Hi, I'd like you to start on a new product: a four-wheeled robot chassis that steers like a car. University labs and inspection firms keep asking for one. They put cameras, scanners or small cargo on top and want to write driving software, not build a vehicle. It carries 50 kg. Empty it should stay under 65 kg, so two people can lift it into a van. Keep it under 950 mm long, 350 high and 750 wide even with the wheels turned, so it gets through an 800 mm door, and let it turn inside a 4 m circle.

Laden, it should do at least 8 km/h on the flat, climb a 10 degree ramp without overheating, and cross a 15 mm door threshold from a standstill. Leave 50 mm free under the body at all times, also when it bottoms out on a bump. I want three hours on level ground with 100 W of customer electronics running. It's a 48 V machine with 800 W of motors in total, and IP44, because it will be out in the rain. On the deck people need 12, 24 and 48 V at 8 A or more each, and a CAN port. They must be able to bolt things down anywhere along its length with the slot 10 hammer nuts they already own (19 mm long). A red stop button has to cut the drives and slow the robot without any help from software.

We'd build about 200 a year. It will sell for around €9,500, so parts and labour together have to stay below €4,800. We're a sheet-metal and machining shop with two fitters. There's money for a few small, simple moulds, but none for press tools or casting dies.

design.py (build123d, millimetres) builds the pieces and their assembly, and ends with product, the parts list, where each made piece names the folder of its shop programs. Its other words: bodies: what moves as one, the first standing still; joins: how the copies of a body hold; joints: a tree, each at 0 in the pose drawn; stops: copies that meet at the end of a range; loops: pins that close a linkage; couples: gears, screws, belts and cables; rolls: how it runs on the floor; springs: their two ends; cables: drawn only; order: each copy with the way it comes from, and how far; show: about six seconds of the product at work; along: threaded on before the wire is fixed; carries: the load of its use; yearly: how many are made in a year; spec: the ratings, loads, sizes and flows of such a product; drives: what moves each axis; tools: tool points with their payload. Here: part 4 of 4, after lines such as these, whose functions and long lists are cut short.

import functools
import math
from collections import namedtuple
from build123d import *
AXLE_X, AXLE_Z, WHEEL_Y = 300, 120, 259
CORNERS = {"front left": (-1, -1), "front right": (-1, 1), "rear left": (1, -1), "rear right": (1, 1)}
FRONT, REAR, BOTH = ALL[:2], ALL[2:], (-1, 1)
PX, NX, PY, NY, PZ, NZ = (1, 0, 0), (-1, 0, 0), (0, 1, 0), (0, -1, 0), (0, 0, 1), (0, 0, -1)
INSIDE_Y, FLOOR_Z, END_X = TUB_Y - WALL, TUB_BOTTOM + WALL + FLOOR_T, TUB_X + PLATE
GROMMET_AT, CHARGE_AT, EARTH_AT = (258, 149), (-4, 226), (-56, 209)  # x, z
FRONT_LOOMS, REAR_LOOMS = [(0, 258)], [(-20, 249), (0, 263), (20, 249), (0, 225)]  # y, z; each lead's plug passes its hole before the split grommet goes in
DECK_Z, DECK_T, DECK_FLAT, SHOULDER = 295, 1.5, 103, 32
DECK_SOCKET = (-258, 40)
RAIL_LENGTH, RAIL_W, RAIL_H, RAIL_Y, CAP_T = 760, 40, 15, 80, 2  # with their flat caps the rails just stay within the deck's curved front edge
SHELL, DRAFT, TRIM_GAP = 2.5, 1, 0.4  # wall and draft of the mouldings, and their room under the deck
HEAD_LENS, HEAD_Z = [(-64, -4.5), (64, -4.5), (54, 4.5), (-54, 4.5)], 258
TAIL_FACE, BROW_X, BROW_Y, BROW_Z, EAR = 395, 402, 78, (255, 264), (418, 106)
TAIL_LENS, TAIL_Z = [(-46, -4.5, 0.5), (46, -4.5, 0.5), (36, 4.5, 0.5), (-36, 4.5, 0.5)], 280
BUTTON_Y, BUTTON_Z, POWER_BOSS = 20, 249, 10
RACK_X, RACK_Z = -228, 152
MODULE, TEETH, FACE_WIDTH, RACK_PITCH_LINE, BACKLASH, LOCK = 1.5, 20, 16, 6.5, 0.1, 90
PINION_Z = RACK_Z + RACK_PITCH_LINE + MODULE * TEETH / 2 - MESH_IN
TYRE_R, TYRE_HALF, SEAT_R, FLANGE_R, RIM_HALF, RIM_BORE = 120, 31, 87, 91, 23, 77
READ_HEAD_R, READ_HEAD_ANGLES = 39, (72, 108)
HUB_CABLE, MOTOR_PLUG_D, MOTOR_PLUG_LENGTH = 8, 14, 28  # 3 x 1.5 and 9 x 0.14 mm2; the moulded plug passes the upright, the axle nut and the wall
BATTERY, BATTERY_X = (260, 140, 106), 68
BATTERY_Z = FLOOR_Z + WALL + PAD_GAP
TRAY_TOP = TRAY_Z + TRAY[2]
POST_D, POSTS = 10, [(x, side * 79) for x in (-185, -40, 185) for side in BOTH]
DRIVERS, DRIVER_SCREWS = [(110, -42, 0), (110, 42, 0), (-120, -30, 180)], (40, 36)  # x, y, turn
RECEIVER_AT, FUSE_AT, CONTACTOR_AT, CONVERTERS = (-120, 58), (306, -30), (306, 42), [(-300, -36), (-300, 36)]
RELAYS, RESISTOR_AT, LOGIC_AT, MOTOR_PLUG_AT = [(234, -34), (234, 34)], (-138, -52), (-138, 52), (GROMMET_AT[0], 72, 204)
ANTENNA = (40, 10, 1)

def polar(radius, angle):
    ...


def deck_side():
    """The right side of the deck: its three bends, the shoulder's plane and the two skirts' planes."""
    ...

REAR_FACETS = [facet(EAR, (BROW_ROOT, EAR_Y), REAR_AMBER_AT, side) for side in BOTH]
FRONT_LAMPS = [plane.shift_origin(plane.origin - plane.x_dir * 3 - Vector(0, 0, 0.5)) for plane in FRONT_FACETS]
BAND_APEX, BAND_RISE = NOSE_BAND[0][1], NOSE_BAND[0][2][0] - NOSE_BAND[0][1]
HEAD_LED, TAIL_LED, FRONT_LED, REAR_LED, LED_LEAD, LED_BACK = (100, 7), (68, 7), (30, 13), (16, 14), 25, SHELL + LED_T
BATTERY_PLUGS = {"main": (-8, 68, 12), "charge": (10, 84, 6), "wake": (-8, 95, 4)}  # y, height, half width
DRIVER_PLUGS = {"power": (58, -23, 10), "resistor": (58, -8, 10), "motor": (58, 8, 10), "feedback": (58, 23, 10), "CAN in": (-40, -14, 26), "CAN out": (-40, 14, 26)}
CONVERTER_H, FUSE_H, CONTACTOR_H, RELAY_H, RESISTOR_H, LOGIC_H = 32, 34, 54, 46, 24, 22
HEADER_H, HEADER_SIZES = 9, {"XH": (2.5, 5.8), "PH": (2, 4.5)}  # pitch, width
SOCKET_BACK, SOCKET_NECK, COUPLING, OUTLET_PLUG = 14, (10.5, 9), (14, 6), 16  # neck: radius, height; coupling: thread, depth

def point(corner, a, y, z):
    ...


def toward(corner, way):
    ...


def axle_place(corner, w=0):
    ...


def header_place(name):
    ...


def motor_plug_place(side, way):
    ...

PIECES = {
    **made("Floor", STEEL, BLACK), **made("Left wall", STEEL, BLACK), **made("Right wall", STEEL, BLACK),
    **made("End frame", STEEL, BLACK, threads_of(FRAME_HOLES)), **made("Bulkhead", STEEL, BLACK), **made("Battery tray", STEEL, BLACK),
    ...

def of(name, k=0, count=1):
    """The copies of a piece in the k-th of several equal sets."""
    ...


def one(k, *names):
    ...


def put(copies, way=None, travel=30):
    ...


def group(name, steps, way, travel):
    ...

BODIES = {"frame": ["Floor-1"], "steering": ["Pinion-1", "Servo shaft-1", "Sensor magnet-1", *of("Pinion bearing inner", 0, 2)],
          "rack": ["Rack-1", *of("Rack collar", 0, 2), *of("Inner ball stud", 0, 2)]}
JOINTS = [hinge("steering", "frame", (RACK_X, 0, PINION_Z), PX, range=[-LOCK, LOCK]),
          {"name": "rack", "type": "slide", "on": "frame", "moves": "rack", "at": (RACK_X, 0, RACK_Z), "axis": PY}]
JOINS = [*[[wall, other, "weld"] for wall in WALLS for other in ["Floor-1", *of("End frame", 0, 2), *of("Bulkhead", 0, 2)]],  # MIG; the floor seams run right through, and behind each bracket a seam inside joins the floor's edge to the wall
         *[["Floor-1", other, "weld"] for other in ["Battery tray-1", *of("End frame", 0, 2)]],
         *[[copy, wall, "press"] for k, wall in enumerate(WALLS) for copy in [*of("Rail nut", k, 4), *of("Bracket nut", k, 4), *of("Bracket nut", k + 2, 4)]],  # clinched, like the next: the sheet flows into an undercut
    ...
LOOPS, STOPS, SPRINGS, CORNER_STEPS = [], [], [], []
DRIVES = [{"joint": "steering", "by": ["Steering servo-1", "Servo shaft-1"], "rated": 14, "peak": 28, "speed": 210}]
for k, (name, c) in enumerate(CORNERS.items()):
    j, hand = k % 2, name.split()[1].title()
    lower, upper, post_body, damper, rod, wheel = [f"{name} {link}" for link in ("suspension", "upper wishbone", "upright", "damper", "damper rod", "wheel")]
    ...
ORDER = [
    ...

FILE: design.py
    *group("deck", [put("Deck-1"), put(["Socket seal-2", "Socket seal-3"], PZ), put(["Deck socket-1", "Data socket-1"], PZ), put(["Socket nut-2", "Socket nut-3"], NZ, 15),
                    put(["Socket cap-2", "Socket cap-3"], PZ, 15), put("Outlet plug-1", NZ, 15),
                    *[put(of("Skirt nut", k, 2), toward((1, side), -deck_side()[2][1].z_dir), 8) for k, side in enumerate(BOTH)]], PZ, 70),
    *[put(copies, toward((1, side), deck_side()[2][1].z_dir), 25) for k, side in enumerate(BOTH) for copies in (["Left wing-1", "Right wing-1"][k], one(k, "Wing tip screw", "Wing root screw"))],
    put(of("Rail", 0, 2), PZ), put(of("Rail screw", 0, 8), PZ), put(of("Rail cap", 0, 4)[::2], NX, 15), put(of("Rail cap", 0, 4)[1::2], PX, 15)]


# Harness

def cable(d, colour, *corners):
    """A cable along straight runs between corners (x, y, z) on the frame, or (body, point), bent at a little over three diameters."""
    bodies, points = zip(*[(c[0], Vector(c[1])) if isinstance(c, tuple) and len(c) == 2 else ("frame", Vector(c)) for c in corners])
    ways = [(b - a).normalized() for a, b in zip(points, points[1:])]
    through = [[bodies[0], points[0], ways[0]]]
    for body, at, before, after in zip(bodies[1:], points[1:], ways, ways[1:]):
        setback = 3.1 * d * math.tan(math.radians(before.get_angle(after)) / 2)
        through += [[body, at - before * setback, before], [body, at + after * setback, after]]
    return {"d": d, "finish": colour + " rubber", "through": [*through, [bodies[-1], points[-1], ways[-1]]]}


def rising(at, z):
    """A terminal that faces up, and the first corner above it."""
    return [at, (*at[:2], z)]


def from_board(name, z, along=0):
    return rising(tuple((header_place(name) * Pos(along, 0, HEADER_H)).position), z)


def driver_plug(k, name):
    x, y, turn = DRIVERS[k]
    return tuple(Vector(DRIVER_PLUGS[name]).rotate(Axis.Z, turn) + Vector(x, y, TRAY_TOP))


def battery_plug(name):
    return BATTERY_X + BATTERY[0] / 2 + 10, BATTERY_PLUGS[name][0], BATTERY_Z + BATTERY_PLUGS[name][1]


def terminal(unit, height, x, y, z):
    return rising((unit[0] + x, unit[1] + y, FLOOR_Z + height), z)


def to_outlet(x, y, z):
    return rising((DECK_SOCKET[0] + x, y - DECK_SOCKET[1], DECK_Z - SOCKET_BACK - OUTLET_PLUG), z)[::-1]


def hub_cables(k):
    """A hub motor's cable up to its plug, and its bared cores in the motor: three phases to the winding and the sensors' to the Hall board."""
    c, body, sheath_end = REAR[k], f"{list(CORNERS)[k + 2]} upright", -22
    in_motor = lambda *points: [(body, (axle_place(c) * Pos(*at)).position) for at in points]
    outside = [(body, point(c, a, 181.5, AXLE_Z)) for a in (0, -64)]
    through_wall = [(GROMMET_AT[0], c[1] * y, GROMMET_AT[1]) for y in (125, MOTOR_PLUG_AT[1])]
    return [cable(HUB_CABLE, "black", *in_motor((0, 0, sheath_end)), *outside, *through_wall, (motor_plug_place(c[1], NZ) * Pos(0, 0, MOTOR_PLUG_LENGTH)).position),
            *[cable(2.3, colour, *in_motor((1, y, sheath_end), (1, y, -4.5), (36, y, -13.8), (48, y, -13.8))) for y, colour in ((-2.3, "yellow"), (0, "green"), (2.3, "blue"))],
            cable(3, "grey", *in_motor((-2, 0, sheath_end), (-2, 0, 0), (24, 0, -6), (36, -14, -15), (*polar(50, -25), -17.3)))]


def from_hub_socket(side, x, z):
    return rising((MOTOR_PLUG_AT[0] + x, side * MOTOR_PLUG_AT[1], MOTOR_PLUG_AT[2] + MOTOR_PLUG_LENGTH), z)


def encoder_lead(k):
    body = f"{list(CORNERS)[k + 2]} upright"
    return cable(1.6, "grey", *[(body, (axle_place(REAR[k]) * Pos(*polar(r, angle), w)).position) for r, angle, w in [(41, READ_HEAD_ANGLES[0] - 7, -12.5), (44, 45, -17), (50, 25, -17.3)]])


def lamp_wires(end, run, to_bar, corners, behind):
    """Four wires from the board: feed and return of a light bar, and a return for each corner lamp, whose feed loops on from the bar."""
    moved = lambda points, *shift: [Vector(at) + Vector(shift) * 0.65 for at in points]
    wires = []
    for side, colour, plane in zip(BOTH, ("red", "black"), corners):
        to_corner, tap = [plane.origin - plane.z_dir * depth for depth in (behind, LED_BACK)], Vector(to_bar[-1]) + Vector(end < 0, side * LED_LEAD)
        wires += [cable(1.3, colour, *moved(run, -end, side, 1), *moved(to_bar, 0, side, 1)),
                  cable(1.3, "yellow", *moved(run, end, side, -1), *moved(to_corner, 0, 0, -1)),
                  cable(1.3, "red", tap, tap - Vector(end * 20, 0), (tap.X - end * 20, 2 * tap.Y, plane.origin.Z - 2), *moved(to_corner, 0, 0, 1))]
    return wires


# 48 V, 61 A at most: battery to the fuse block's 70 A main fuse, 2 x 10 mm2. Its ways:
#   40 A: the two-pole contactor and the three drivers, 2 x 4 mm2; 21 A at rated and 38 A at peak torque (17 A a hub motor, 4 A the steering servo).
#   15 A: the 48 V, 10 A outlet. 15 A and 7.5 A: the converters of the 24 V, 15 A and 12 V, 15 A outlets, which limit their own current. All 2 x 2.5 mm2.
#   2 A: the logic converter, whose 12 V, 1.1 A feed only the control board, the lamps and the coils of contactor and brake relays, 2 x 0.5 mm2.
#   15 A, off the bus: from the charge socket to the battery's own board, 10 A, 2 x 2.5 mm2.
# 5 V and 3.3 V, 0.1 A together: regulators on the control board, for its logic, the receiver and the angle sensor. The antenna lies outside the steel tub, in the tail.
# Each outlet has two poles of the left deck socket; the user's CAN bus ends at the right one. Their leads lie in loops, so the deck lifts 150 and is then unplugged.
# Each hub motor's cable ends in a plug inside the wall. From its socket Hall board and encoder go to the driver, and the phases (3 x 1.5 mm2) through a brake relay.
# The third driver has the steering servo and its encoder, and burns in the brake resistor what would lift the drivers' common supply over 56 V: 1.4 kW for the
# length of a stop. While a full battery takes no charge, the controller slows a descent to the resistor's 100 W. The drive CAN bus chains the board and the drivers.
# The stop button has two contacts: one feeds the contactor's coil, the other the brake relays'. A relay that drops takes its motor off the driver and shorts the phases
# over its bridged rest contacts, so the motors also brake when switched off or without supply. As there is no friction brake, a laden robot then creeps at 0.25 m/s on 10 degrees.
CABLES = [
    cable(8, "red", battery_plug("main"), (246, -8, 200), *terminal(FUSE_AT, FUSE_H, -20, 9, 200)[::-1]),
    cable(5, "red", *terminal(FUSE_AT, FUSE_H, -20, 27, 198), *terminal(CONTACTOR_AT, CONTACTOR_H, -13, 0, 198)[::-1]),
    cable(5, "red", *terminal(CONTACTOR_AT, CONTACTOR_H, 9, -9, 238), (285, -45, 268), (240, -62, 264), (200, -65, 257), driver_plug(0, "power")),
    cable(5, "red", *terminal(CONTACTOR_AT, CONTACTOR_H, 9, 0, 252), (250, 22, 252), (200, 19, 257), driver_plug(1, "power")),
    cable(5, "red", *terminal(CONTACTOR_AT, CONTACTOR_H, 9, 9, 264), (235, 56, 264), (208, 76, 263), (160, 92, 261), (-170, 92, 261), (-208, 66, 260), (-208, -7, 257), driver_plug(2, "power")),
    *hub_cables(0), *hub_cables(1), encoder_lead(0), encoder_lead(1),
    *[cable(5, "black", *from_hub_socket(side, 2.5, 250), *terminal(at, RELAY_H, 8, side * 10, 250)[::-1]) for side, at in zip(BOTH, RELAYS)],
    *[cable(5, "black", *terminal(RELAYS[k], RELAY_H, -8, y, 257), driver_plug(k, "motor")) for k, y in enumerate((0, 14))],
    cable(4, "grey", *from_hub_socket(-1, -2.5, 282), (240, -25, 276), (228, -19, 257), driver_plug(0, "feedback")),
    cable(4, "grey", *from_hub_socket(1, -2.5, 257), driver_plug(1, "feedback")),
    cable(5, "black", driver_plug(2, "motor"), (-212, -38, 257), (-212, -38, 224), *rising((-95, 3, PINION_Z + 33), 224)[::-1]),
    cable(4, "grey", driver_plug(2, "feedback"), (-212, -53, 257), (-212, -53, 224), *rising((-85, -3, PINION_Z + 33), 224)[::-1]),
    cable(4, "red", driver_plug(2, "resistor"), (-212, -22, 257), (-212, -22, 214), *terminal(RESISTOR_AT, RESISTOR_H, -45, 0, 206)[::-1]),
    cable(5, "red", *terminal(FUSE_AT, FUSE_H, 20, -27, 200), (280, -91, 172), (-70, -91, 172), (-130, -62, 185), (-215, -62, 185), *terminal(CONVERTERS[0], CONVERTER_H, 29, -10, 185)[::-1]),
    cable(5, "red", *terminal(FUSE_AT, FUSE_H, 20, 27, 190), (345, 82, 185), (310, 91, 160), (-70, 91, 160), (-130, 66, 185), (-215, 62, 185), *terminal(CONVERTERS[1], CONVERTER_H, 29, 10, 185)[::-1]),
    cable(5, "red", *terminal(FUSE_AT, FUSE_H, 20, -9, 215), (280, -91, 179), (-75, -91, 179), (-130, -64, 200), (-310, -64, 215), (-310, 55, 220), (-275, 55, 222), *to_outlet(4, -3, 222)),
    cable(5, "blue", *terminal(CONVERTERS[0], CONVERTER_H, -29, 0, 230), (-320, 60, 230), (-280, 60, 230), *to_outlet(-4, -3, 230)),
    cable(5, "yellow", *terminal(CONVERTERS[1], CONVERTER_H, -29, -8, 238), (-335, 68, 238), (-280, 68, 238), *to_outlet(0, 4, 238)),
    cable(4, "red", (CHARGE_AT[0] + 10, 89.5, CHARGE_AT[1]), (140, 91, 226), (190, 91, 177), (285, 90, 177), (300, 70, 212), (302, -20, 212), *terminal(FUSE_AT, FUSE_H, -20, -27, 190)[::-1]),
    cable(4, "red", battery_plug("charge"), (262, 10, 216), *terminal(FUSE_AT, FUSE_H, -20, -9, 216)[::-1]),
    cable(3, "red", *terminal(FUSE_AT, FUSE_H, 20, 9, 200), (342, 84, 194), (308, 91, 168), (-70, 91, 168), (-95, 60, 168), *terminal(LOGIC_AT, LOGIC_H, 20, 0, 168)[::-1]),
    cable(3, "yellow", *from_board("supply", 280), (-70, 19, 280), (-95, 27, 252), (-214, 27, 252), (-214, 40, 215), *terminal(LOGIC_AT, LOGIC_H, -20, 0, 215)[::-1]),
    cable(3, "black", (RECEIVER_AT[0] + 22, 66, 257), (-80, 66, 257), (-55, 66, 281), (170, 66, 281), (212, 16, 262), (320, *REAR_LOOMS[3]), (TAIL_FACE - SHELL - ANTENNA[2], *REAR_LOOMS[3])),
    *lamp_wires(-1, [*from_board("front lamps", 281), (-70, 10, 281), (-200, 10, 262), *[(x, *FRONT_LOOMS[0]) for x in (-340, -372)]], [(BAND_APEX + LED_BACK, 0, HEAD_Z)], FRONT_LAMPS, 22),
    *lamp_wires(1, [*from_board("rear lamps", 283), (190, 0, 283), *[(x, *REAR_LOOMS[1]) for x in (212, 368)]], [(x, 0, TAIL_Z) for x in (380, BROW_X - LED_BACK)], REAR_FACETS, 42),
    cable(3, "grey", *from_board("angle", 283), (-72, 0, 283), (-215, 0, 283), (-215, 0, 232), *rising((RACK_X - 26, 0, PINION_Z + 19), 232)[::-1]),
    cable(3, "grey", *from_board("stop", 281), (60, 6, 281), (190, 6, 281), (212, 10, 262), (330, BUTTON_Y, BUTTON_Z), (TAIL_FACE - 28, BUTTON_Y, BUTTON_Z)),
    cable(2.5, "grey", *from_board("coils", 275, 5), (58, 4, 275), (190, 4, 275), (212, 4, 255), (265, 16, 228), (265, 42, 165), (CONTACTOR_AT[0] - 21, CONTACTOR_AT[1], 165)),
    cable(2.5, "grey", *from_board("coils", 275), (58, 0, 275), (190, 0, 275), (212, 0, 252), *terminal(RELAYS[1], RELAY_H, -8, -12, 235)[::-1]),
    cable(2.5, "grey", *from_board("coils", 275, -5), (58, -4, 275), (190, -4, 275), (212, -4, 252), *terminal(RELAYS[0], RELAY_H, -8, 12, 235)[::-1]),
    cable(3, "grey", (TAIL_FACE + POWER_BOSS - 34, -BUTTON_Y, BUTTON_Z), (330, -BUTTON_Y, BUTTON_Z), (260, -8, 227), battery_plug("wake")),
    *[cable(1.3, colour, *[Vector(at) + Vector(0, y) for at in [*from_board("radio", 280), (-60, 58, 280), (-80, 58, 255), (RECEIVER_AT[0] + 22, RECEIVER_AT[1], 255)]])
      for y, colour in ((-1.5, "black"), (0, "red"), (1.5, "white"))],
    cable(3, "green", *from_board("user CAN", 283), (-180, 36, 283), (-216, 34, 265), (-240, 18, 250), (-335, 18, 250), (-335, DECK_SOCKET[1], 250), *rising((*DECK_SOCKET, DECK_Z - SOCKET_BACK), 250)[::-1]),
    cable(3, "green", *from_board("drive CAN", 286), *rising(driver_plug(0, "CAN in"), 286)[::-1]),
    *[cable(3, "green", *rising(driver_plug(k, "CAN out"), 288), *rising(driver_plug(k + 1, "CAN in"), 288)[::-1]) for k in (0, 1)],
    cable(2, "green", (EARTH_AT[0], 91.5, EARTH_AT[1] + 2.5), (EARTH_AT[0], 91.5, 260), *rising((POSTS[3][0] - 2.5, POSTS[3][1], TRAY_TOP + 2.3), 260)[::-1]),
]

product = {
    "name": "Ackermann robot chassis, 48 V",
    "yearly": 200,
    "pieces": PIECES,
    "bodies": BODIES,
    "joins": JOINS,
    "joints": JOINTS,
    "loops": LOOPS,
    "stops": STOPS,
    "couples": [{"follows": "rack", "drive": "steering", "ratio": math.pi * MODULE * TEETH / 360, "between": ["Rack-1", "Pinion-1"]}],
    "springs": SPRINGS,
    "drives": DRIVES,
    "rolls": {"along": NX, "wheels": [[f"{name} wheel", f"Tyre-{k + 1}"] for k, name in enumerate(CORNERS)]},
    "cables": CABLES,
    "order": ORDER,
    "tools": [{"on": "Deck-1", "at": (0, 0, DECK_Z + RAIL_H), "payload_kg": 50}],
    "carries": [{"on": of("Rail", 0, 2), "newtons": 490}],
    "show": [{"move": {"roll": 500}, "seconds": 1.5}, {"move": {"steering": LOCK}, "seconds": 0.8}, {"move": {"steering": -LOCK}, "seconds": 1.2}, {"move": {"steering": 0}, "seconds": 0.6},
             {"move": {"front left suspension": 20, "rear right suspension": 20}, "seconds": 0.6}, {"move": {"front left suspension": 0, "rear right suspension": 0}, "seconds": 0.6},
             {"move": {"roll": 0}, "seconds": 1.5}],
    "spec": {"grams": 55000, "size": [2 * (AXLE_X + TYRE_R), 600, 310], "volts": 48, "watts": 800, "ip": 44},
}
